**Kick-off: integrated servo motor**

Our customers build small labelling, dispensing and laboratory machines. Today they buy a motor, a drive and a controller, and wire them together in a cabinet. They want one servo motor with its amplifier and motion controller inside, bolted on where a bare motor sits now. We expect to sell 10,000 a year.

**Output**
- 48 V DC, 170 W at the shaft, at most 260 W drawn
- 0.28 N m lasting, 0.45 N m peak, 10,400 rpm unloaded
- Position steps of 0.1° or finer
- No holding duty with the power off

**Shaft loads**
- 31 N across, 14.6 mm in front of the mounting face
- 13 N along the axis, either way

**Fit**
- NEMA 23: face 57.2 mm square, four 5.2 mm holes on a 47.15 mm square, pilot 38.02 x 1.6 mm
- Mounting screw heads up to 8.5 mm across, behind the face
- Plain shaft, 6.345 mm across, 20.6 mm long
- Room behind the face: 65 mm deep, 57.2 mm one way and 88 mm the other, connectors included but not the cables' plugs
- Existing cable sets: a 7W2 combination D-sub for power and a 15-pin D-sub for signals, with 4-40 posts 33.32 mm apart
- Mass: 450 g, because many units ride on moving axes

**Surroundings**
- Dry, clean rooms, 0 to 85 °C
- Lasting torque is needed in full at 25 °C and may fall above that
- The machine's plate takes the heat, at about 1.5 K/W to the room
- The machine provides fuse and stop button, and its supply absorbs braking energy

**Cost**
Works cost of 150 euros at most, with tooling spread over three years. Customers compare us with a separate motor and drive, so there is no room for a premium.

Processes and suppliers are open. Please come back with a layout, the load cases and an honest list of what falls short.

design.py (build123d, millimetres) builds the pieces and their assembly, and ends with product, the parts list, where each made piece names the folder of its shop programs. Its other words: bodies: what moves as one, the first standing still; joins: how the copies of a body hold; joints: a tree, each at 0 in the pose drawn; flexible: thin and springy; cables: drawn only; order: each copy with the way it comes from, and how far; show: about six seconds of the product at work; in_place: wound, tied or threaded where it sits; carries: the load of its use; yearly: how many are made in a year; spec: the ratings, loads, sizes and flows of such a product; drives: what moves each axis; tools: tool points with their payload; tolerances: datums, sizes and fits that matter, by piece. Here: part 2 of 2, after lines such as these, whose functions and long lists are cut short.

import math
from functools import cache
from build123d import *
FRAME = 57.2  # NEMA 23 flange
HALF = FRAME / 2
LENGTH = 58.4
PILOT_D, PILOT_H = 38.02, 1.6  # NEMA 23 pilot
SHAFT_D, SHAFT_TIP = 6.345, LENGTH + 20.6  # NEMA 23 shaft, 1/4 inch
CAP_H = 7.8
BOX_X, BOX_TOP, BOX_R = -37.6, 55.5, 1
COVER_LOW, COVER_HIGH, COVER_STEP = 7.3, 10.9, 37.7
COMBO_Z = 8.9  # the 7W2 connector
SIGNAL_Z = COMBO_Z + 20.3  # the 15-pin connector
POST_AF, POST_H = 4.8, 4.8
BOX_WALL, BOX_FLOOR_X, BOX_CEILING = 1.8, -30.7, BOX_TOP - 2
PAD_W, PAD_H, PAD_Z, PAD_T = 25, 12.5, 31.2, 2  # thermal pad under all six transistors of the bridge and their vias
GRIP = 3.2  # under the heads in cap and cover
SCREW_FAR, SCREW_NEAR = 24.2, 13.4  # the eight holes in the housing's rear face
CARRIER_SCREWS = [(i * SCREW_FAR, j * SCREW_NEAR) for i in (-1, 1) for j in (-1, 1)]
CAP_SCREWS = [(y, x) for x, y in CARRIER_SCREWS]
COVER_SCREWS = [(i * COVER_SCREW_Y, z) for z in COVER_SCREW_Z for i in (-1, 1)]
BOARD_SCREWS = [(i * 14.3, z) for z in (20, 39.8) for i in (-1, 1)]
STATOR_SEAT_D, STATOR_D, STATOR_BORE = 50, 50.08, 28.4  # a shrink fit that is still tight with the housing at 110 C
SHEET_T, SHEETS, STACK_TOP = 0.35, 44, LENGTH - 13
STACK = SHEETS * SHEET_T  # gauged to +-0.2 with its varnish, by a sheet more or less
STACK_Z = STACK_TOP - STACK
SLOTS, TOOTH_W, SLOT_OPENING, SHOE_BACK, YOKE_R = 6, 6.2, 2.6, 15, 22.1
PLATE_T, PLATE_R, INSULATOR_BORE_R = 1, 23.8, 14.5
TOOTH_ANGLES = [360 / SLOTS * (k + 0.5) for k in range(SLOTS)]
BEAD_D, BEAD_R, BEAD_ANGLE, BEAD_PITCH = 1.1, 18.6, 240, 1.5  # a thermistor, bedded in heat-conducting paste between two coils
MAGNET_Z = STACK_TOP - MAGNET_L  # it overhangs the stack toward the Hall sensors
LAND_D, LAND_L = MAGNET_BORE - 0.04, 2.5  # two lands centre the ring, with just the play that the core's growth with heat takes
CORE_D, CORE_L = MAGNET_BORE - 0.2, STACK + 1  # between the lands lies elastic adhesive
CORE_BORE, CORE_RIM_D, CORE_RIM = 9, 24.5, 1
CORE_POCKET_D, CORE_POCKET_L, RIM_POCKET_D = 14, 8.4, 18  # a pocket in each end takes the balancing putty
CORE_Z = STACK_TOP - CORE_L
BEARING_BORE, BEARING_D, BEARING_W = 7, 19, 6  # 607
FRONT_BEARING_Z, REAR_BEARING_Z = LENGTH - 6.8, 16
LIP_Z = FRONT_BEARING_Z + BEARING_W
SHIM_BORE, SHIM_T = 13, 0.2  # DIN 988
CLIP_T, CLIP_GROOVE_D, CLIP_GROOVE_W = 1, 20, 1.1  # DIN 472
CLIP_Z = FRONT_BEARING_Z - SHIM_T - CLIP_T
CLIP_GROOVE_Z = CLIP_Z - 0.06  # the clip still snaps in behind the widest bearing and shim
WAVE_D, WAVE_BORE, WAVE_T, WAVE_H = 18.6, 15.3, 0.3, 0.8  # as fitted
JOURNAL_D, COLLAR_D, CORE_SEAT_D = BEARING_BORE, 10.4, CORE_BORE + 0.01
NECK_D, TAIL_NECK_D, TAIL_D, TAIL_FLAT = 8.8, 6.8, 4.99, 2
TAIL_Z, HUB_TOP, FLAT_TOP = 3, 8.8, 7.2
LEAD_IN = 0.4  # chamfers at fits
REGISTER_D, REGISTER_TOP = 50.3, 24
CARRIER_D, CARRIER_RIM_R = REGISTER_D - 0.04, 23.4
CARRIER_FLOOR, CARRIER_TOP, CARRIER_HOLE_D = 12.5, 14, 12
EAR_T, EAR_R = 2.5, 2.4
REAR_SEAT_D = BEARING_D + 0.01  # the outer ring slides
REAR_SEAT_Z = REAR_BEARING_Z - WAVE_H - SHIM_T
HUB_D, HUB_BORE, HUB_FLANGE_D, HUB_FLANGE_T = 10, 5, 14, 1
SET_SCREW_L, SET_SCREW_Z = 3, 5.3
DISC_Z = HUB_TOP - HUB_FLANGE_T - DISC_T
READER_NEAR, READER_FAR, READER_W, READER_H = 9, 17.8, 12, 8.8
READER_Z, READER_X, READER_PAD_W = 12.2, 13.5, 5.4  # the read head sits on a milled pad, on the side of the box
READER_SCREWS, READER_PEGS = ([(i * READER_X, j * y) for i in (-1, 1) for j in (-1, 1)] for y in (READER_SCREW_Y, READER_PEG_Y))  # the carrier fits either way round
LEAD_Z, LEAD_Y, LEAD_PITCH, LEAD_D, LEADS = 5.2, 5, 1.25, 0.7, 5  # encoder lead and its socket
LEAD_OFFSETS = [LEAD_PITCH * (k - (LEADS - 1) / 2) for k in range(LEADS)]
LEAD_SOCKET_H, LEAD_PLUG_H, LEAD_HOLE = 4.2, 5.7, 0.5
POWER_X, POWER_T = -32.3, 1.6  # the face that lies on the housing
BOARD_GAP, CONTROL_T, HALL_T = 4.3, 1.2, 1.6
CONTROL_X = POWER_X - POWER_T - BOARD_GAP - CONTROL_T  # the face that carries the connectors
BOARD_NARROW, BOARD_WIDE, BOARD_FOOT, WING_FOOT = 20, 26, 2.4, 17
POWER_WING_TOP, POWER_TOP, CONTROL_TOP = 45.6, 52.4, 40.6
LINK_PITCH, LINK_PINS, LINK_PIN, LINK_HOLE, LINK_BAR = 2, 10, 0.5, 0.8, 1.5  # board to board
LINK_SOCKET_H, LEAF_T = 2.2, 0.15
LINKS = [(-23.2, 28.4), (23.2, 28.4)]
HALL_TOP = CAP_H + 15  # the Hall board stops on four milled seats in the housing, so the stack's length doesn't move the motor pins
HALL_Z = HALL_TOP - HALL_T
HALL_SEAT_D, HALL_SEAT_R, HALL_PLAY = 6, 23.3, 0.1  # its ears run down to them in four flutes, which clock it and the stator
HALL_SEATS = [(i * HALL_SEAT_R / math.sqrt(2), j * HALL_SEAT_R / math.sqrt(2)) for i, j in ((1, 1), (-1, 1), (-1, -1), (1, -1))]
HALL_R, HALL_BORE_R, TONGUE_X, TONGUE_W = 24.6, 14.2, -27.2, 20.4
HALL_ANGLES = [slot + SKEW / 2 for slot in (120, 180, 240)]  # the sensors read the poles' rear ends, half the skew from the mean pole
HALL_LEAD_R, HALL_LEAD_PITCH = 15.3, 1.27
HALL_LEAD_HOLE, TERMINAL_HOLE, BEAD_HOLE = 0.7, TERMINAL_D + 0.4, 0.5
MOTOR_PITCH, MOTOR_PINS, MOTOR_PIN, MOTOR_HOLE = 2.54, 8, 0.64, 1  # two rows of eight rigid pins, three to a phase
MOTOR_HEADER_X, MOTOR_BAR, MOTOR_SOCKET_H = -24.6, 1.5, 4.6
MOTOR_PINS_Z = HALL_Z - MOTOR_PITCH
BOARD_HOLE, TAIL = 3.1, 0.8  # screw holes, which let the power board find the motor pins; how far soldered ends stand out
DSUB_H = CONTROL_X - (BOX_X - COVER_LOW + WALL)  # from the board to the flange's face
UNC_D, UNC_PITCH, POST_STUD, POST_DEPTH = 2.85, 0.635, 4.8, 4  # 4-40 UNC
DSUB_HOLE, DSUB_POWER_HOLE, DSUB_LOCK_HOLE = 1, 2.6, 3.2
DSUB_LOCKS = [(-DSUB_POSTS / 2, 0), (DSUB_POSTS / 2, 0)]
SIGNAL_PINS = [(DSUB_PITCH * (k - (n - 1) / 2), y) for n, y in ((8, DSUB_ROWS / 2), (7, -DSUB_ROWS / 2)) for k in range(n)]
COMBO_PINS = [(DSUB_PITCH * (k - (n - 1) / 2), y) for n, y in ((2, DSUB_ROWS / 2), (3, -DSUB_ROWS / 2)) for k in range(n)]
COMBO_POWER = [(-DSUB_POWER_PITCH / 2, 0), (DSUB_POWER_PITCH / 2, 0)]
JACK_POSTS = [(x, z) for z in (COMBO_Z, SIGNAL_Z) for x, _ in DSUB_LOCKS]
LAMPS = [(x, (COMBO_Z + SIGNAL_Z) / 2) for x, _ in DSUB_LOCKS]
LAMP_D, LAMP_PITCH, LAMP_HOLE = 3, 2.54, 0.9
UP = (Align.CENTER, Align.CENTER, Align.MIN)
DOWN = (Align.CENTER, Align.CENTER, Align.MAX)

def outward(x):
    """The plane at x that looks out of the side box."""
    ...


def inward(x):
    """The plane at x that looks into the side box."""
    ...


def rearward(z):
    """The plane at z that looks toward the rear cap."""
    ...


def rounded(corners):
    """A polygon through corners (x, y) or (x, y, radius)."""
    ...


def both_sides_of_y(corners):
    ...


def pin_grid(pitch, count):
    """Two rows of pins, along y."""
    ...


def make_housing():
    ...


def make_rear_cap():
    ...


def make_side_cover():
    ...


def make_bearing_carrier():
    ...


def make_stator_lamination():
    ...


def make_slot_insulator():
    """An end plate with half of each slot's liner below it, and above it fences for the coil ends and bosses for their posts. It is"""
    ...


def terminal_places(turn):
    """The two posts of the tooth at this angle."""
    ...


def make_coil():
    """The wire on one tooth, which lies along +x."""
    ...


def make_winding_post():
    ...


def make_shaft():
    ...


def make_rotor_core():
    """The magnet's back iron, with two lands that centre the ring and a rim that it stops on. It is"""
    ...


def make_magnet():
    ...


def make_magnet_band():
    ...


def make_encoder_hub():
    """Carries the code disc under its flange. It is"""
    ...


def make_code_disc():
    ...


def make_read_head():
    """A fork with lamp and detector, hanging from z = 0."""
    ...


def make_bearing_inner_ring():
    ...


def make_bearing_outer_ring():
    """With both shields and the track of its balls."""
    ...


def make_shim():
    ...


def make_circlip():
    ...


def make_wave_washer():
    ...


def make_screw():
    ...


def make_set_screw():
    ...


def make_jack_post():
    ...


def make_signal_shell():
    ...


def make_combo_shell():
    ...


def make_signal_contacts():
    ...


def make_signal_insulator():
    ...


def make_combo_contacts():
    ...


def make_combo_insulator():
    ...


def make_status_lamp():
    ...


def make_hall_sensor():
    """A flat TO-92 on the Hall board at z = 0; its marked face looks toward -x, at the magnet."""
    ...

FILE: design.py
def make_thermistor():
    """A glass bead on two leads, on the Hall board at z = 0. It is"""
    foot, lead = STACK_Z - PLATE_T - HALL_TOP - 1, 0.2
    with BuildPart() as bead:
        with BuildSketch(Plane.XY.offset(foot)):
            SlotCenterToCenter(BEAD_PITCH, BEAD_D)
        extrude(amount=2.5)
        fillet(bead.faces().sort_by(Axis.Z)[-1].edges(), 0.5)
        with Locations((0, 0, foot)):
            with GridLocations(BEAD_PITCH, 0, 2, 1):
                Cylinder(lead / 2, foot + HALL_T + TAIL, align=DOWN)
    return bead.part


def socket_strip(pitch, count, pin, height):
    with BuildPart() as strip:
        Box(2 * pitch, count * pitch, height, align=UP)
        with Locations(*pin_grid(pitch, count)):
            Box(pin + 2 * LEAF_T, pin + 0.1, height, align=UP, mode=Mode.SUBTRACT)
        with BuildSketch(Plane.XY.offset(height)):
            with Locations(*pin_grid(pitch, count)):
                Rectangle(pin + 2 * LEAF_T + 0.7, pin + 0.8)
        extrude(amount=-LEAD_IN, taper=45, mode=Mode.SUBTRACT)
    return strip.part


def fork_contact(pin, height):
    """Two leaves that lie on the pin, with a tail through the board."""
    with BuildPart() as contact:
        Box(pin + 2 * LEAF_T, pin, height - LEAD_IN, align=UP)
        Box(2 * LEAF_T, pin, POWER_T + TAIL, align=DOWN)
        with Locations((0, 0, LEAF_T)):
            Box(pin, pin, height, align=UP, mode=Mode.SUBTRACT)
    return contact.part


def make_link_socket():
    return socket_strip(LINK_PITCH, LINK_PINS, LINK_PIN, LINK_SOCKET_H)


def make_link_socket_contacts():
    fork = fork_contact(LINK_PIN, LINK_SOCKET_H)
    with BuildPart() as contacts:
        with Locations(*pin_grid(LINK_PITCH, LINK_PINS)):
            add(fork)
    return contacts.part


def make_link_pins():
    with BuildPart() as pins:
        with Locations(*[(x, y, -CONTROL_T - TAIL) for x, y in pin_grid(LINK_PITCH, LINK_PINS)]):
            Box(LINK_PIN, LINK_PIN, CONTROL_T + TAIL + BOARD_GAP - 0.4, align=UP)
    return pins.part


def make_link_header():
    with BuildPart() as bar:
        Box(2 * LINK_PITCH, LINK_PINS * LINK_PITCH, LINK_BAR, align=UP)
        add(make_link_pins(), mode=Mode.SUBTRACT)
    return bar.part


def make_motor_socket():
    return socket_strip(MOTOR_PITCH, MOTOR_PINS, MOTOR_PIN, MOTOR_SOCKET_H)


def make_motor_pin(row):
    """An angled pin under the Hall board (z = 0). The outer row of tails is at x = 0, and the pins point to -x."""
    tip, half, x, z = POWER_X + 0.6 - MOTOR_HEADER_X, MOTOR_PIN / 2, row * MOTOR_PITCH, -(row + 0.5) * MOTOR_PITCH
    with BuildPart() as pin:
        extrude(Plane.XZ * rounded([(tip, z - half), (x + half, z - half, MOTOR_PIN), (x + half, HALL_T + TAIL), (x - half, HALL_T + TAIL), (x - half, z + half), (tip, z + half)]),
                amount=half, both=True)
    return pin.part


def make_motor_header():
    with BuildPart() as bar:
        with Locations((POWER_X + MOTOR_SOCKET_H + 0.3 - MOTOR_HEADER_X, 0, 0)):
            Box(MOTOR_BAR, MOTOR_PINS * MOTOR_PITCH, 2 * MOTOR_PITCH, align=(Align.MIN, Align.CENTER, Align.MAX))
        with Locations((0, 0, -MOTOR_PITCH)):
            with Locations(*[(0, y, z) for z, y in pin_grid(MOTOR_PITCH, MOTOR_PINS)]):
                Box(FRAME, MOTOR_PIN, MOTOR_PIN, mode=Mode.SUBTRACT)
    return bar.part


def make_encoder_plug(squeeze=0.02):
    """Keyed by a rib on one side, and held by friction. Its origin is that of its socket."""
    width = (LEADS - 1) * LEAD_PITCH
    with BuildPart() as plug:
        with Locations((0, 0, 1.2)):
            Box(width + 1.8 + squeeze, 2.2 + squeeze, LEAD_SOCKET_H - 1.2, align=UP)
        with Locations((0, 1.2, 1.7)):
            Box(3, 0.6, LEAD_SOCKET_H - 1.7, align=UP)
        with Locations((0, 0, LEAD_SOCKET_H)):
            Box(width + 3, 3.2, LEAD_PLUG_H - LEAD_SOCKET_H, align=UP)
    return plug.part


def make_encoder_socket():
    with BuildPart() as socket:
        Box((LEADS - 1) * LEAD_PITCH + 3, 3.4, LEAD_SOCKET_H, align=UP)
        add(make_encoder_plug(squeeze=0), mode=Mode.SUBTRACT)
        with Locations(*[(x, 0) for x in LEAD_OFFSETS]):
            Box(0.3, 0.3, POWER_T + TAIL, align=DOWN)
    return socket.part


def make_thermal_pad():
    with BuildPart() as pad:  # drawn at its free thickness; the power board squeezes it by a fifth
        with BuildSketch():
            RectangleRounded(PAD_W, PAD_H, 1)
        extrude(amount=PAD_T)
    return pad.part


# ======================================================================== Boards
def shifted(places, x, y):
    return [(x + u, y + v) for u, v in places]


def polar(radius, degrees, across=0):
    turn = math.radians(degrees)
    return radius * math.cos(turn) - across * math.sin(turn), radius * math.sin(turn) + across * math.cos(turn)


def bare_board(outline, thickness, holes):
    with BuildPart() as board:
        with BuildSketch():
            add(outline)
            for diameter, places in holes:
                with Locations(*places):
                    Circle(diameter / 2, mode=Mode.SUBTRACT)
        extrude(amount=thickness)
    return board.part


def link_holes(link):
    return shifted(pin_grid(LINK_PITCH, LINK_PINS), *link)


def motor_header_holes():
    return shifted(pin_grid(MOTOR_PITCH, MOTOR_PINS), MOTOR_HEADER_X + MOTOR_PITCH / 2, 0)


def motor_socket_holes():
    return [(-y, MOTOR_PINS_Z - x) for x, y in pin_grid(MOTOR_PITCH, MOTOR_PINS)]


def encoder_socket_holes():
    return [(offset - LEAD_Y, LEAD_Z) for offset in LEAD_OFFSETS]


def lamp_holes(lamp):
    return shifted([(-LAMP_PITCH / 2, 0), (LAMP_PITCH / 2, 0)], *lamp)


def bead_holes():
    return [polar(BEAD_R + side * BEAD_PITCH / 2, BEAD_ANGLE) for side in (-1, 1)]


def sensor_holes(turn):
    return [polar(HALL_LEAD_R, turn, k * HALL_LEAD_PITCH) for k in (1, 0, -1)]


def lower_edge():
    return [(BOARD_NARROW, BOARD_FOOT, 1), (BOARD_NARROW, WING_FOOT, 1), (BOARD_WIDE, WING_FOOT, 1)]


def power_outline():
    return rounded(both_sides_of_y([*lower_edge(), (BOARD_WIDE, POWER_WING_TOP, 1), (BOARD_NARROW, POWER_WING_TOP, 1), (BOARD_NARROW, POWER_TOP, 1)]))


def control_outline():
    return rounded(both_sides_of_y([*lower_edge(), (BOARD_WIDE, CONTROL_TOP, 1)]))


def hall_outline(ears=HALL_SEATS):
    with BuildSketch() as shape:
        Circle(HALL_R)
        with Locations((TONGUE_X, 0)):
            Rectangle(8, TONGUE_W, align=(Align.MIN, Align.CENTER))
        for ear in ears:
            with Locations(ear):
                Circle(HALL_SEAT_D / 2 - HALL_PLAY)
        fillet([v for v in shape.vertices() if abs(v.Y) > 1], 1)
        Circle(HALL_BORE_R, mode=Mode.SUBTRACT)
    return shape.sketch


def make_power_board():
    return bare_board(power_outline(), POWER_T, [
        (BOARD_HOLE, BOARD_SCREWS), *[(LINK_HOLE, link_holes(link)) for link in LINKS], (LEAD_HOLE, encoder_socket_holes()), (MOTOR_HOLE, motor_socket_holes())])


def make_control_board():
    return bare_board(control_outline(), CONTROL_T, [
        *[(LINK_HOLE, link_holes(link)) for link in LINKS], (DSUB_LOCK_HOLE, JACK_POSTS), (DSUB_POWER_HOLE, shifted(COMBO_POWER, 0, COMBO_Z)),
        (DSUB_HOLE, shifted(SIGNAL_PINS, 0, SIGNAL_Z) + shifted(COMBO_PINS, 0, COMBO_Z)), *[(LAMP_HOLE, lamp_holes(lamp)) for lamp in LAMPS]])


def make_hall_board():
    return bare_board(hall_outline(), HALL_T, [
        (BEAD_HOLE, bead_holes()), (MOTOR_HOLE, motor_header_holes()), *[(TERMINAL_HOLE, terminal_places(turn)) for turn in TOOTH_ANGLES],
        *[(HALL_LEAD_HOLE, sensor_holes(turn)) for turn in HALL_ANGLES]])


# ======================================================================== Assembly
def on(plane, x=0, y=0, turn=0):
    return plane.location * Location((x, y, 0), turn)


def level(z, turn=0):
    return Location((0, 0, z), turn)


if __name__ == "__main__":
    lamination, insulator, coil, screw, shim = make_stator_lamination(), make_slot_insulator(), make_coil(), make_screw(), make_shim()
    inner_ring, outer_ring, sensor, lamp, post = make_bearing_inner_ring(), make_bearing_outer_ring(), make_hall_sensor(), make_status_lamp(), make_jack_post()
    terminal = make_winding_post()
    link_socket, link_contacts, link_header, link_pins = make_link_socket(), make_link_socket_contacts(), make_link_header(), make_link_pins()
    phase_pin, sensor_pin, motor_contact = make_motor_pin(0), make_motor_pin(1), fork_contact(MOTOR_PIN, MOTOR_SOCKET_H)
    motor_ways = [y for _, y in pin_grid(MOTOR_PITCH, MOTOR_PINS)[::2]]
    power_face, control_face = outward(POWER_X - POWER_T), inward(CONTROL_X + CONTROL_T)
    signal, combo = on(outward(CONTROL_X), 0, SIGNAL_Z), on(outward(CONTROL_X), 0, COMBO_Z)
    motor_header, motor_socket = Location((MOTOR_HEADER_X, 0, HALL_Z)), on(inward(POWER_X), 0, MOTOR_PINS_Z, 90)
    encoder_socket = on(inward(POWER_X), LEAD_Y, LEAD_Z)
    screw_places = [
        *[on(rearward(CAP_H - EAR_T), *at) for at in CARRIER_SCREWS], *[on(rearward(READER_Z - GRIP), *at) for at in READER_SCREWS[:2]],
        *[on(power_face, *at) for at in BOARD_SCREWS], *[on(rearward(CAP_H - GRIP), *at) for at in CAP_SCREWS],
        *[on(outward(BOX_X - GRIP), *at) for at in COVER_SCREWS]]
    assembly = Compound(children=[
        Location() * make_housing(),  # Housing-1
        Location() * make_rear_cap(),  # Rear cap-1
        on(outward(BOX_X)) * make_side_cover(),  # Side cover-1
        Location() * make_bearing_carrier(),  # Bearing carrier-1
        *[level(STACK_Z + k * SHEET_T) * lamination for k in range(SHEETS)],  # Stator lamination
        level(STACK_TOP) * insulator,  # Slot insulator-1
        on(rearward(STACK_Z), turn=180) * insulator,  # Slot insulator-2
        *[level(STACK_Z + STACK / 2, turn) * coil for turn in TOOTH_ANGLES],  # Coil
        *[Location((*at, STACK_Z - PLATE_T)) * terminal for turn in TOOTH_ANGLES for at in terminal_places(turn)],  # Winding post
        level(0, 180) * make_shaft(),  # Shaft-1
        level(CORE_Z) * make_rotor_core(),  # Rotor core-1
        level(MAGNET_Z) * make_magnet(),  # Magnet-1
        level(MAGNET_Z) * make_magnet_band(),  # Magnet band-1
        *[level(z) * inner_ring for z in (FRONT_BEARING_Z, REAR_BEARING_Z)],  # Bearing inner ring
        *[level(z) * outer_ring for z in (FRONT_BEARING_Z, REAR_BEARING_Z)],  # Bearing outer ring
        *[level(z) * shim for z in (FRONT_BEARING_Z - SHIM_T, REAR_SEAT_Z)],  # Shim
        level(CLIP_Z) * make_circlip(),  # Circlip-1
        level(REAR_BEARING_Z - WAVE_H) * make_wave_washer(),  # Wave washer-1
        level(TAIL_Z, 180) * make_encoder_hub(),  # Encoder hub-1
        on(inward(TAIL_FLAT + SET_SCREW_L), 0, SET_SCREW_Z) * make_set_screw(),  # Set screw, thread lock-1
        level(DISC_Z) * make_code_disc(),  # Code disc-1
        level(READER_Z) * make_read_head(),  # Encoder read head-1
        level(HALL_Z) * make_hall_board(),  # Hall board-1
        *[Location((*polar(HALL_LEAD_R, turn), HALL_TOP), turn) * sensor for turn in HALL_ANGLES],  # Hall sensor
        Location((*polar(BEAD_R, BEAD_ANGLE), HALL_TOP), BEAD_ANGLE) * make_thermistor(),  # Thermistor-1
        motor_header * make_motor_header(),  # Motor header-1
        *[motor_header * Location((0, y, 0)) * phase_pin for y in motor_ways],  # Phase pin
        *[motor_header * Location((0, y, 0)) * sensor_pin for y in motor_ways],  # Sensor pin
        on(outward(BOX_FLOOR_X), 0, PAD_Z) * make_thermal_pad(),  # Thermal pad-1
        on(outward(POWER_X)) * make_power_board(),  # Power board-1
        motor_socket * make_motor_socket(),  # Motor socket-1
        *[motor_socket * Location(at) * motor_contact for at in pin_grid(MOTOR_PITCH, MOTOR_PINS)],  # Motor socket contact
        encoder_socket * make_encoder_socket(),  # Encoder socket-1
        encoder_socket * make_encoder_plug(),  # Encoder plug-1
        *[on(power_face, -x, y) * link_socket for x, y in LINKS],  # Link socket
        *[on(power_face, -x, y) * link_contacts for x, y in LINKS],  # Link socket contacts
        on(inward(CONTROL_X)) * make_control_board(),  # Control board-1
        *[on(control_face, *at) * link_header for at in LINKS],  # Link header
        *[on(control_face, *at) * link_pins for at in LINKS],  # Link pins
        signal * make_signal_shell(),  # Signal connector shell-1
        signal * make_signal_insulator(),  # Signal connector insulator-1
        signal * make_signal_contacts(),  # Signal connector contacts-1
        combo * make_combo_shell(),  # Power connector shell-1
        combo * make_combo_insulator(),  # Power connector insulator-1
        combo * make_combo_contacts(),  # Power connector contacts-1
        on(outward(CONTROL_X), *LAMPS[0]) * lamp,  # Ready lamp-1
        on(outward(CONTROL_X), *LAMPS[1]) * lamp,  # Fault lamp-1
        *[on(outward(BOX_X - COVER_LOW), *at) * post for at in JACK_POSTS],  # Jack post
        *[place * screw for place in screw_places],  # Screw, thread lock
    ])


def copies(name, last, first=1):
    return [f"{name}-{k}" for k in range(first, last + 1)]


def put(names, way, travel):
    return {"put": names if isinstance(names, list) else [names], "from": way, "travel": travel}


def unit(name, **parts):
    """The pieces of one bought unit, each as (material, finish, grams)."""
    return {piece.replace("_", " "): {"bought": name, "material": material, "finish": finish, "grams": grams} for piece, (material, finish, grams) in parts.items()}


def unc(male, start, end, x=0):
    return {"male": male, "d": UNC_D, "pitch": UNC_PITCH, "from": [x, 0, start], "to": [x, 0, end]}


REAR, FRONT, BOX_SIDE, MOTOR_SIDE = [0, 0, -1], [0, 0, 1], [-1, 0, 0], [1, 0, 0]
SHEET_NAMES, COIL_NAMES = copies("Stator lamination", SHEETS), copies("Coil", SLOTS)
MOTOR_PIN_NAMES, MOTOR_CONTACT_NAMES = copies("Phase pin", MOTOR_PINS) + copies("Sensor pin", MOTOR_PINS), copies("Motor socket contact", 2 * MOTOR_PINS)
SCREW_NAMES, TERMINAL_NAMES = copies("Screw, thread lock", 18), copies("Winding post", 2 * SLOTS)
SPACER_THREADS = [unc(False, DSUB_H, 0, x) for x, _ in DSUB_LOCKS]
SIGNAL_DSUB, COMBO_DSUB = "D-sub socket connector DA-15, low profile, 5 A, 4-40 spacers", "combination D-sub plug connector 7W2, low profile, 20 A, 4-40 spacers"

product = {
    "name": "Integrated brushless servo motor, NEMA 23",
    "yearly": 10000,
    "pieces": {
        "Housing": {"folder": "housing", "material": "aluminium A380", "finish": "black paint"},
        "Rear cap": {"folder": "rear_cap", "material": "aluminium A380", "finish": "black paint"},
        "Side cover": {"folder": "side_cover", "material": "aluminium A380", "finish": "black paint"},
        "Bearing carrier": {"folder": "bearing_carrier", "material": "aluminium A380", "finish": "aluminium"},
        "Stator lamination": {"folder": "stator_lamination", "material": "electrical steel M270-35A", "finish": "steel"},
        "Slot insulator": {"folder": "slot_insulator", "material": "PPS-GF40", "finish": "#b9a583 plastic"},
        "Shaft": {"folder": "shaft", "material": "stainless steel 303", "finish": "stainless steel"},
        "Rotor core": {"folder": "rotor_core", "material": "free-cutting steel 11SMnPb30", "finish": "zinc steel"},
        "Encoder hub": {"folder": "encoder_hub", "material": "aluminium 6061-T6", "finish": "aluminium"},
        "Thermal pad": {"folder": "thermal_pad", "material": "silicone", "finish": "#7fa6c9 rubber"},  # a soft, ceramic-filled grade of 3 W/m K
        "Hall board": {"folder": "hall_board", "material": "FR4", "finish": "green plastic"},
        "Power board": {"folder": "power_board", "material": "FR4", "finish": "green plastic"},
        "Control board": {"folder": "control_board", "material": "FR4", "finish": "green plastic"},
        "Coil": {"bought": "enamelled copper winding wire 0.475, grade 1, class 180, 80 turns", "material": "copper", "finish": "copper", "grams": 8.2},
        "Winding post": {"bought": "barbed terminal pin 1 x 9, tinned brass", "material": "brass", "finish": "bright steel", "grams": 0.06},
        "Thermistor": {"bought": "NTC thermistor 10 k, glass bead, 250 C", "material": "glass", "finish": "#c8742a plastic", "grams": 0.03},
        "Magnet": {"bought": "ring magnet N42SH neodymium, 27 x 22 x 19, radial, 4 skewed poles", "material": "neodymium", "finish": "nickel", "grams": 27.4},
        "Magnet band": {"bought": "glass-fibre banding tape with epoxy, 19 x 0.2", "material": "glass fibre", "finish": "#c9b458 plastic", "grams": 0.6},
        # The outer ring is drawn in one with balls, cage and shields
        **unit("ball bearing 607 ZZ C3, 7 x 19 x 6", Bearing_inner_ring=("bearing steel 100Cr6", "bright steel", 1.7), Bearing_outer_ring=("bearing steel 100Cr6", "bright steel", 5.8)),
        "Shim": {"bought": "shim ring 13 x 19 x 0.2, steel, DIN 988", "material": "steel", "finish": "steel", "grams": 0.23},
        "Circlip": {"bought": "bore circlip DIN 472 19 x 1, groove 20 x 1.1", "material": "spring steel", "finish": "blackened steel", "grams": 0.8, "flexible": True},
        "Wave washer": {"bought": "wave spring washer for a 19 mm bearing, 18.6 x 15.3 x 0.3, 1.8 high when free, 38 N at 1.0", "material": "spring steel", "finish": "bright steel", "grams": 0.21, "flexible": True},
        "Code disc": {"bought": "encoder code disc of polyester film, 25.4 mm, 1000 lines with index, 100 C", "material": "PET", "finish": "clear", "grams": 0.11},
        "Encoder read head": {"bought": "optical encoder read head, 3 channels, 1000 lines, 300 kHz, 5 V 20 mA, 100 C, with two locating pegs and lead", "material": "PBT", "finish": "black plastic", "grams": 1.6},
        "Hall sensor": {"bought": "Hall latch sensor A1220, flat TO-92, 5 V 4 mA", "material": "epoxy", "finish": "black plastic", "grams": 0.1},
        **unit("pin header 2x8, 2.54 mm pitch, angled, 5.2 A a pin", Motor_header=("PBT", "black plastic", 0.2), Phase_pin=("brass", "gold", 0.04), Sensor_pin=("brass", "gold", 0.06)),
        **unit("pin header, female 2x8, 2.54 mm pitch, 4.6 mm high, 5.2 A a pin", Motor_socket=("PBT", "black plastic", 0.55), Motor_socket_contact=("phosphor bronze", "gold", 0.012)),
        **unit("pin header 2x10, 2 mm pitch, low profile, 2 A a pin", Link_header=("PBT", "black plastic", 0.15), Link_pins=("brass", "gold", 0.25)),
        **unit("pin header, female 2x10, 2 mm pitch, 2.2 mm high, 2 A a pin", Link_socket=("PBT", "black plastic", 0.25), Link_socket_contacts=("phosphor bronze", "gold", 0.13)),
        **unit("keyed board socket, 5 ways, 1.25 mm pitch, 1 A", Encoder_socket=("PA6", "#efe9d8 plastic", 0.12)),
        **unit("keyed crimp plug, 5 ways, 1.25 mm pitch, 1 A", Encoder_plug=("PA6", "white plastic", 0.1)),
        **unit(SIGNAL_DSUB, Signal_connector_insulator=("PBT", "black plastic", 1.7), Signal_connector_contacts=("phosphor bronze", "gold", 1.1)),
        **unit(COMBO_DSUB, Power_connector_insulator=("PBT", "black plastic", 1), Power_connector_contacts=("brass", "gold", 2.1)),
        "Signal connector shell": {"bought": SIGNAL_DSUB, "material": "steel", "finish": "nickel", "grams": 3.9, "threads": SPACER_THREADS},
        "Power connector shell": {"bought": COMBO_DSUB, "material": "steel", "finish": "nickel", "grams": 3.8, "threads": SPACER_THREADS},
        "Ready lamp": {"bought": "LED 3 mm green, 2 V 20 mA", "material": "epoxy", "finish": "green plastic", "grams": 0.1},
        "Fault lamp": {"bought": "LED 3 mm red, 2 V 20 mA", "material": "epoxy", "finish": "red plastic", "grams": 0.1},
        "Jack post": {"bought": "D-sub jack post 4-40 UNC, hexagon 4.8 x 4.8, with thread lock", "material": "brass", "finish": "nickel", "grams": 0.8,
                      "threads": [unc(True, 0, -POST_STUD), unc(False, POST_H, POST_H - POST_DEPTH)]},
        "Set screw, thread lock": {"bought": "ISO4026 M2.5x3"},
        "Screw, thread lock": {"bought": "ISO4762 M2.5x8", "finish": "blackened steel"},
    },
    "bodies": {
        "frame": ["Housing-1"],
        "rotor": ["Shaft-1", "Rotor core-1", "Magnet-1", "Magnet band-1", *copies("Bearing inner ring", 2), "Encoder hub-1", "Set screw, thread lock-1", "Code disc-1"],
    },

    "joins": [
        *[[a, b, "glue"] for a, b in zip(SHEET_NAMES, SHEET_NAMES[1:])],  # bonding varnish between the sheets
        *[[sheet, "Housing-1", "press"] for sheet in SHEET_NAMES],  # shrunk in, with the housing at 180 C
        *[[coil, insulator, "glue"] for coil in COIL_NAMES for insulator in copies("Slot insulator", 2)],  # the wound stator is dipped in varnish
        ["Slot insulator-1", SHEET_NAMES[-1], "glue"], ["Slot insulator-2", SHEET_NAMES[0], "glue"],
        *[[post, "Slot insulator-2", "press"] for post in TERMINAL_NAMES],
        *[[post, COIL_NAMES[k // 2], "solder"] for k, post in enumerate(TERMINAL_NAMES)],
        *[[part, "Hall board-1", "solder"] for part in (*TERMINAL_NAMES, *copies("Hall sensor", 3), "Thermistor-1", *MOTOR_PIN_NAMES)],
        ["Rotor core-1", "Shaft-1", "press"],  # on a knurl that stands 0.07 above the seat and is drawn plain
        *[[inner, "Shaft-1", "press"] for inner in copies("Bearing inner ring", 2)],
        ["Bearing inner ring-1", "Shaft-1", "glue"],  # retaining compound in the light press fit bears 2500 N, against a knock on the shaft's end
        ["Magnet-1", "Rotor core-1", "glue"], ["Magnet band-1", "Magnet-1", "glue"],
        ["Code disc-1", "Encoder hub-1", "glue"],
        ["Thermal pad-1", "Housing-1", "glue"],  # self-adhesive
        # The encoder socket is soldered by its five contacts, which are drawn in one with its body
        *[[part, "Power board-1", "solder"] for part in (*MOTOR_CONTACT_NAMES, "Encoder socket-1", *copies("Link socket contacts", 2))],
        ["Encoder plug-1", "Encoder socket-1", "press"],  # held by friction, and pulled out by hand
        *[[part, "Control board-1", "solder"] for part in (
            *copies("Link pins", 2), "Signal connector shell-1", "Signal connector contacts-1", "Power connector shell-1", "Power connector contacts-1", "Ready lamp-1", "Fault lamp-1")],
    ],
    "joints": [{"name": "shaft", "type": "hinge", "on": "frame", "moves": "rotor", "at": [0, 0, FRONT_BEARING_Z], "axis": [0, 0, 1]}],
    # All six coils drive the magnet, and the speed is that without load
    "drives": [{"joint": "shaft", "by": ["Coil-1", "Magnet-1"], "rated": 0.28, "peak": 0.45, "speed": 10400 * 6, "brake": False}],
    "tools": [{"on": "Shaft-1", "at": [0, 0, SHAFT_TIP], "payload_kg": 1.36}],  # the shaft's rated thrust
    # Rails: 48 V, 5.45 A, from contacts A1 and A2 of the 7W2, over ten pins each of the +y link to the power board.
    #        12 V, 0.15 A, from a converter on the power board: gate drivers. 5 V, 0.25 A, from a second converter: processor, sensors, 50 mA for the user.
    # Motor: three half bridges on the power board, three rigid pins a phase (15.6 A) to the Hall board, which joins the six coils in star.
    #        4.45 V per 1000 rpm, 0.52 ohm between phases; with warm magnets a phase carries 7.1 A at rated torque, and 12 A at the limit.
    # Current: the shunt's amplifier reads +-24 A, driving or braking. It is sampled in every switching pulse, and the pulses never lapse.
    #        The processor limits it to 12 A, and a window comparator on its fault input opens the bridge at +-14.4 A.
    # Hall sensors and thermistor: 5 V, two returns and four signals on the other seven pins, then over the -y link to the processor.
    #        Each Hall line has a 4.7 k pull-up and 1 nF to ground, against the phases' switching edges. The sensors are of the 150 C grade.
    # Heat: rated torque lasts in a room of 25 C, on a plate that takes the heat. The processor lowers the current to keep the winding under 155 C
    #        and the bridge under 85 C, so the lasting torque falls to nothing at the top of the temperature range.
    # Encoder: 5 V, return, A, B and index on the five leads below, then over the -y link to the processor's quadrature input; the user's A and B are buffered.
    # Braking: the machine's supply has a shunt regulator for the returned energy, on the motor's side of its fuse and stop button.
    #        Should the bus still reach 55 V, the processor lets the motor coast; the surge diode takes only the winding's own energy, and holds the 80 V capacitors under 70 V.
    # There is no brake or fan. The machine's fuse and stop button break the 48 V supply; two pins of the 15-pin connector take its limit switches.
    "cables": [
        {"d": LEAD_D, "finish": f"{colour} plastic", "through": [
            ["frame", [POWER_X + LEAD_PLUG_H, LEAD_Y + offset, LEAD_Z], MOTOR_SIDE], ["frame", [-READER_FAR, offset, LEAD_Z], MOTOR_SIDE]]}
        for offset, colour in zip(LEAD_OFFSETS, ("black", "white", "blue", "yellow", "red"))],
    "order": [
        {"group": "Hall board", "steps": [
            {"put": ["Hall board-1"]}, put([*copies("Hall sensor", 3), "Thermistor-1"], FRONT, 12), put(["Motor header-1", *MOTOR_PIN_NAMES], REAR, 10)]},
        {"group": "stator", "steps": [
            {"put": SHEET_NAMES[:1]}, *[put(sheet, FRONT, 5) for sheet in SHEET_NAMES[1:]],
            put("Slot insulator-1", FRONT, 15), put("Slot insulator-2", REAR, 15), put(TERMINAL_NAMES, REAR, 10),
            {"put": COIL_NAMES, "in_place": "wound"}, put("@Hall board", REAR, 15)]},  # the board slides on the posts, and is soldered to them once it lies on its seats
        {"group": "rotor", "steps": [
            {"put": ["Shaft-1"]}, put("Rotor core-1", REAR, 50), put("Magnet-1", REAR, 50), {"put": ["Magnet band-1"], "in_place": "wound"},
            put(["Bearing inner ring-2", "Bearing outer ring-2"], REAR, 25)]},  # then it is balanced in two planes to G2.5, with putty in the core's pockets
        {"group": "carrier", "steps": [{"put": ["Bearing carrier-1"]}, put("Shim-2", FRONT, 15), put("Wave washer-1", FRONT, 15)]},
        {"group": "code wheel", "steps": [{"put": ["Encoder hub-1"]}, put("Code disc-1", REAR, 10)]},
        {"group": "amplifier", "steps": [
            {"put": ["Power board-1"]}, put(["Motor socket-1", *MOTOR_CONTACT_NAMES], MOTOR_SIDE, 10), put("Encoder socket-1", MOTOR_SIDE, 10),
            *[put([f"Link socket-{k}", f"Link socket contacts-{k}"], BOX_SIDE, 10) for k in (1, 2)]]},
        {"group": "controller", "steps": [
            {"put": ["Control board-1"]}, *[put([f"Link header-{k}", f"Link pins-{k}"], MOTOR_SIDE, 10) for k in (1, 2)],
            *[put([f"{name} connector {part}-1" for part in ("shell", "insulator", "contacts")], BOX_SIDE, 10) for name in ("Signal", "Power")],
            put(["Ready lamp-1", "Fault lamp-1"], BOX_SIDE, 15)]},
        {"put": ["Housing-1"]}, put("@stator", REAR, 55),
        put(["Bearing inner ring-1", "Bearing outer ring-1"], REAR, 55), put("Shim-1", REAR, 50), put("Circlip-1", REAR, 50),
        put("@rotor", REAR, 80),  # a sleeve through the shaft opening backs the front inner ring
        put("@carrier", REAR, 25), put(SCREW_NAMES[:4], REAR, 15),
        put(["@code wheel", "Encoder read head-1"], REAR, 15),  # together, with the disc in the fork
        put(SCREW_NAMES[4:6], REAR, 18), put("Set screw, thread lock-1", MOTOR_SIDE, 8),
        put("Thermal pad-1", BOX_SIDE, 15), put("@amplifier", BOX_SIDE, 20), put(SCREW_NAMES[6:10], BOX_SIDE, 18),
        {"put": ["Encoder plug-1"], "path": [[4, 0, 0], [0, 0, -10]]},
        put("Rear cap-1", REAR, 15), put(SCREW_NAMES[10:14], REAR, 15),
        put("@controller", BOX_SIDE, 15),  # plugged on in view, before the cover
        put("Side cover-1", BOX_SIDE, 20), put(SCREW_NAMES[14:], BOX_SIDE, 18), put(copies("Jack post", 4), BOX_SIDE, 12),
    ],
    "show": [{"move": {"shaft": 90}, "seconds": 0.7}, {"move": {"shaft": 180}, "seconds": 0.7}, {"light": True, "seconds": 0.5},
             {"move": {"shaft": 1260}, "seconds": 2.4, "steady": True}, {"move": {"shaft": 0}, "seconds": 1.8}],
    "tolerances": {
        "Housing": {"general": "ISO 2768-mK", "datums": [[0, HALF - 4, LENGTH], [PILOT_D / 2, 0, LENGTH + PILOT_H / 2]], "features": [
            {"at": [BEARING_D / 2, 0, FRONT_BEARING_Z + BEARING_W / 2], "size": "H7", "position": 0.05, "ra": 0.8},
            {"at": [STATOR_SEAT_D / 2, 0, STACK_Z + STACK / 2], "size": "H7", "position": 0.05},
            {"at": [REGISTER_D / 2, 0, CARRIER_FLOOR], "size": "H7", "position": 0.05},
            {"at": [PILOT_D / 2, 0, LENGTH + PILOT_H / 2], "size": "h8"},
            {"at": [BEARING_D / 2 - 1, 0, LIP_Z], "place": 0.03}, {"at": [0, HALF - 1.5, CAP_H], "place": 0.03},
            {"at": [(BEARING_D + CLIP_GROOVE_D) / 4, 0, CLIP_GROOVE_Z], "place": 0.03},
            {"at": [STATOR_SEAT_D / 2 - 0.4, 0, STACK_TOP], "place": 0.05}, {"at": [*polar(HALL_SEAT_R + 2.5, 45), HALL_TOP], "place": 0.05}]},
        "Bearing carrier": {"general": "ISO 2768-mK", "datums": [[SCREW_FAR + 1.8, SCREW_NEAR, CAP_H], [CARRIER_D / 2, 0, CARRIER_FLOOR]], "features": [
            {"at": [REAR_SEAT_D / 2, 0, REAR_BEARING_Z + BEARING_W / 2], "size": "H7", "position": 0.03, "ra": 0.8},
            {"at": [CARRIER_D / 2, 0, CARRIER_FLOOR], "size": "h7"},
            {"at": [REAR_SEAT_D / 2 - 1, 0, REAR_SEAT_Z], "place": 0.03}, *[{"at": [side * READER_X, 0, READER_Z], "place": 0.05} for side in (-1, 1)],
            *[{"at": [x, y, READER_Z + 1], "size": "H8", "position": 0.05} for x, y in READER_PEGS]]},
        "Shaft": {"general": "ISO 2768-fH", "features": [
            *[{"at": [JOURNAL_D / 2, 0, z + BEARING_W / 2], "size": "js5", "ra": 0.4} for z in (FRONT_BEARING_Z, REAR_BEARING_Z)],
            *[{"at": [JOURNAL_D / 2 + 0.5, 0, z], "place": 0.03} for z in (FRONT_BEARING_Z, REAR_BEARING_Z + BEARING_W)],
            {"at": [CORE_SEAT_D / 2, 0, CORE_Z + CORE_POCKET_L + 2], "size": "h6"}, {"at": [SHAFT_D / 2, 0, SHAFT_TIP - 6], "size": "js6", "ra": 0.8},
            {"at": [TAIL_D / 2, 0, SET_SCREW_Z], "size": "js6"}]},
        "Rotor core": {"general": "ISO 2768-fH", "features": [
            {"at": [CORE_BORE / 2, 0, CORE_POCKET_L + 2], "size": "H7"}, *[{"at": [LAND_D / 2, 0, z], "size": "h7", "position": 0.02} for z in (LAND_L / 2, CORE_L - LAND_L / 2)]]},
        "Encoder hub": {"general": "ISO 2768-fH", "features": [
            {"at": [HUB_BORE / 2, 0, 1], "size": "H7"}, {"at": [HUB_D / 2, 0, DISC_Z - TAIL_Z], "size": "h7", "position": 0.02}]},
        "Stator lamination": {"features": [{"at": [STATOR_D / 2, 0, SHEET_T / 2], "size": "js7"}]},  # blanked in a ground carbide die, which holds closer than a common one
    },
    "carries": [{"on": ["Shaft-1"], "newtons": 13}],
    "spec": {
        "size": [78.3, FRAME, SHAFT_TIP], "grams": 450, "volts": 48, "watts": 260, "rpm": 10400, "celsius": [0, 85],
        "mates": [["Housing-1", "NEMA 23"]],
        "loads": [{"on": "Shaft-1", "newtons": 31, "way": [1, 0, 0], "at": [0, 0, SHAFT_TIP - 6]}, {"joint": "shaft", "newton_metres": 0.45}],
    },
}
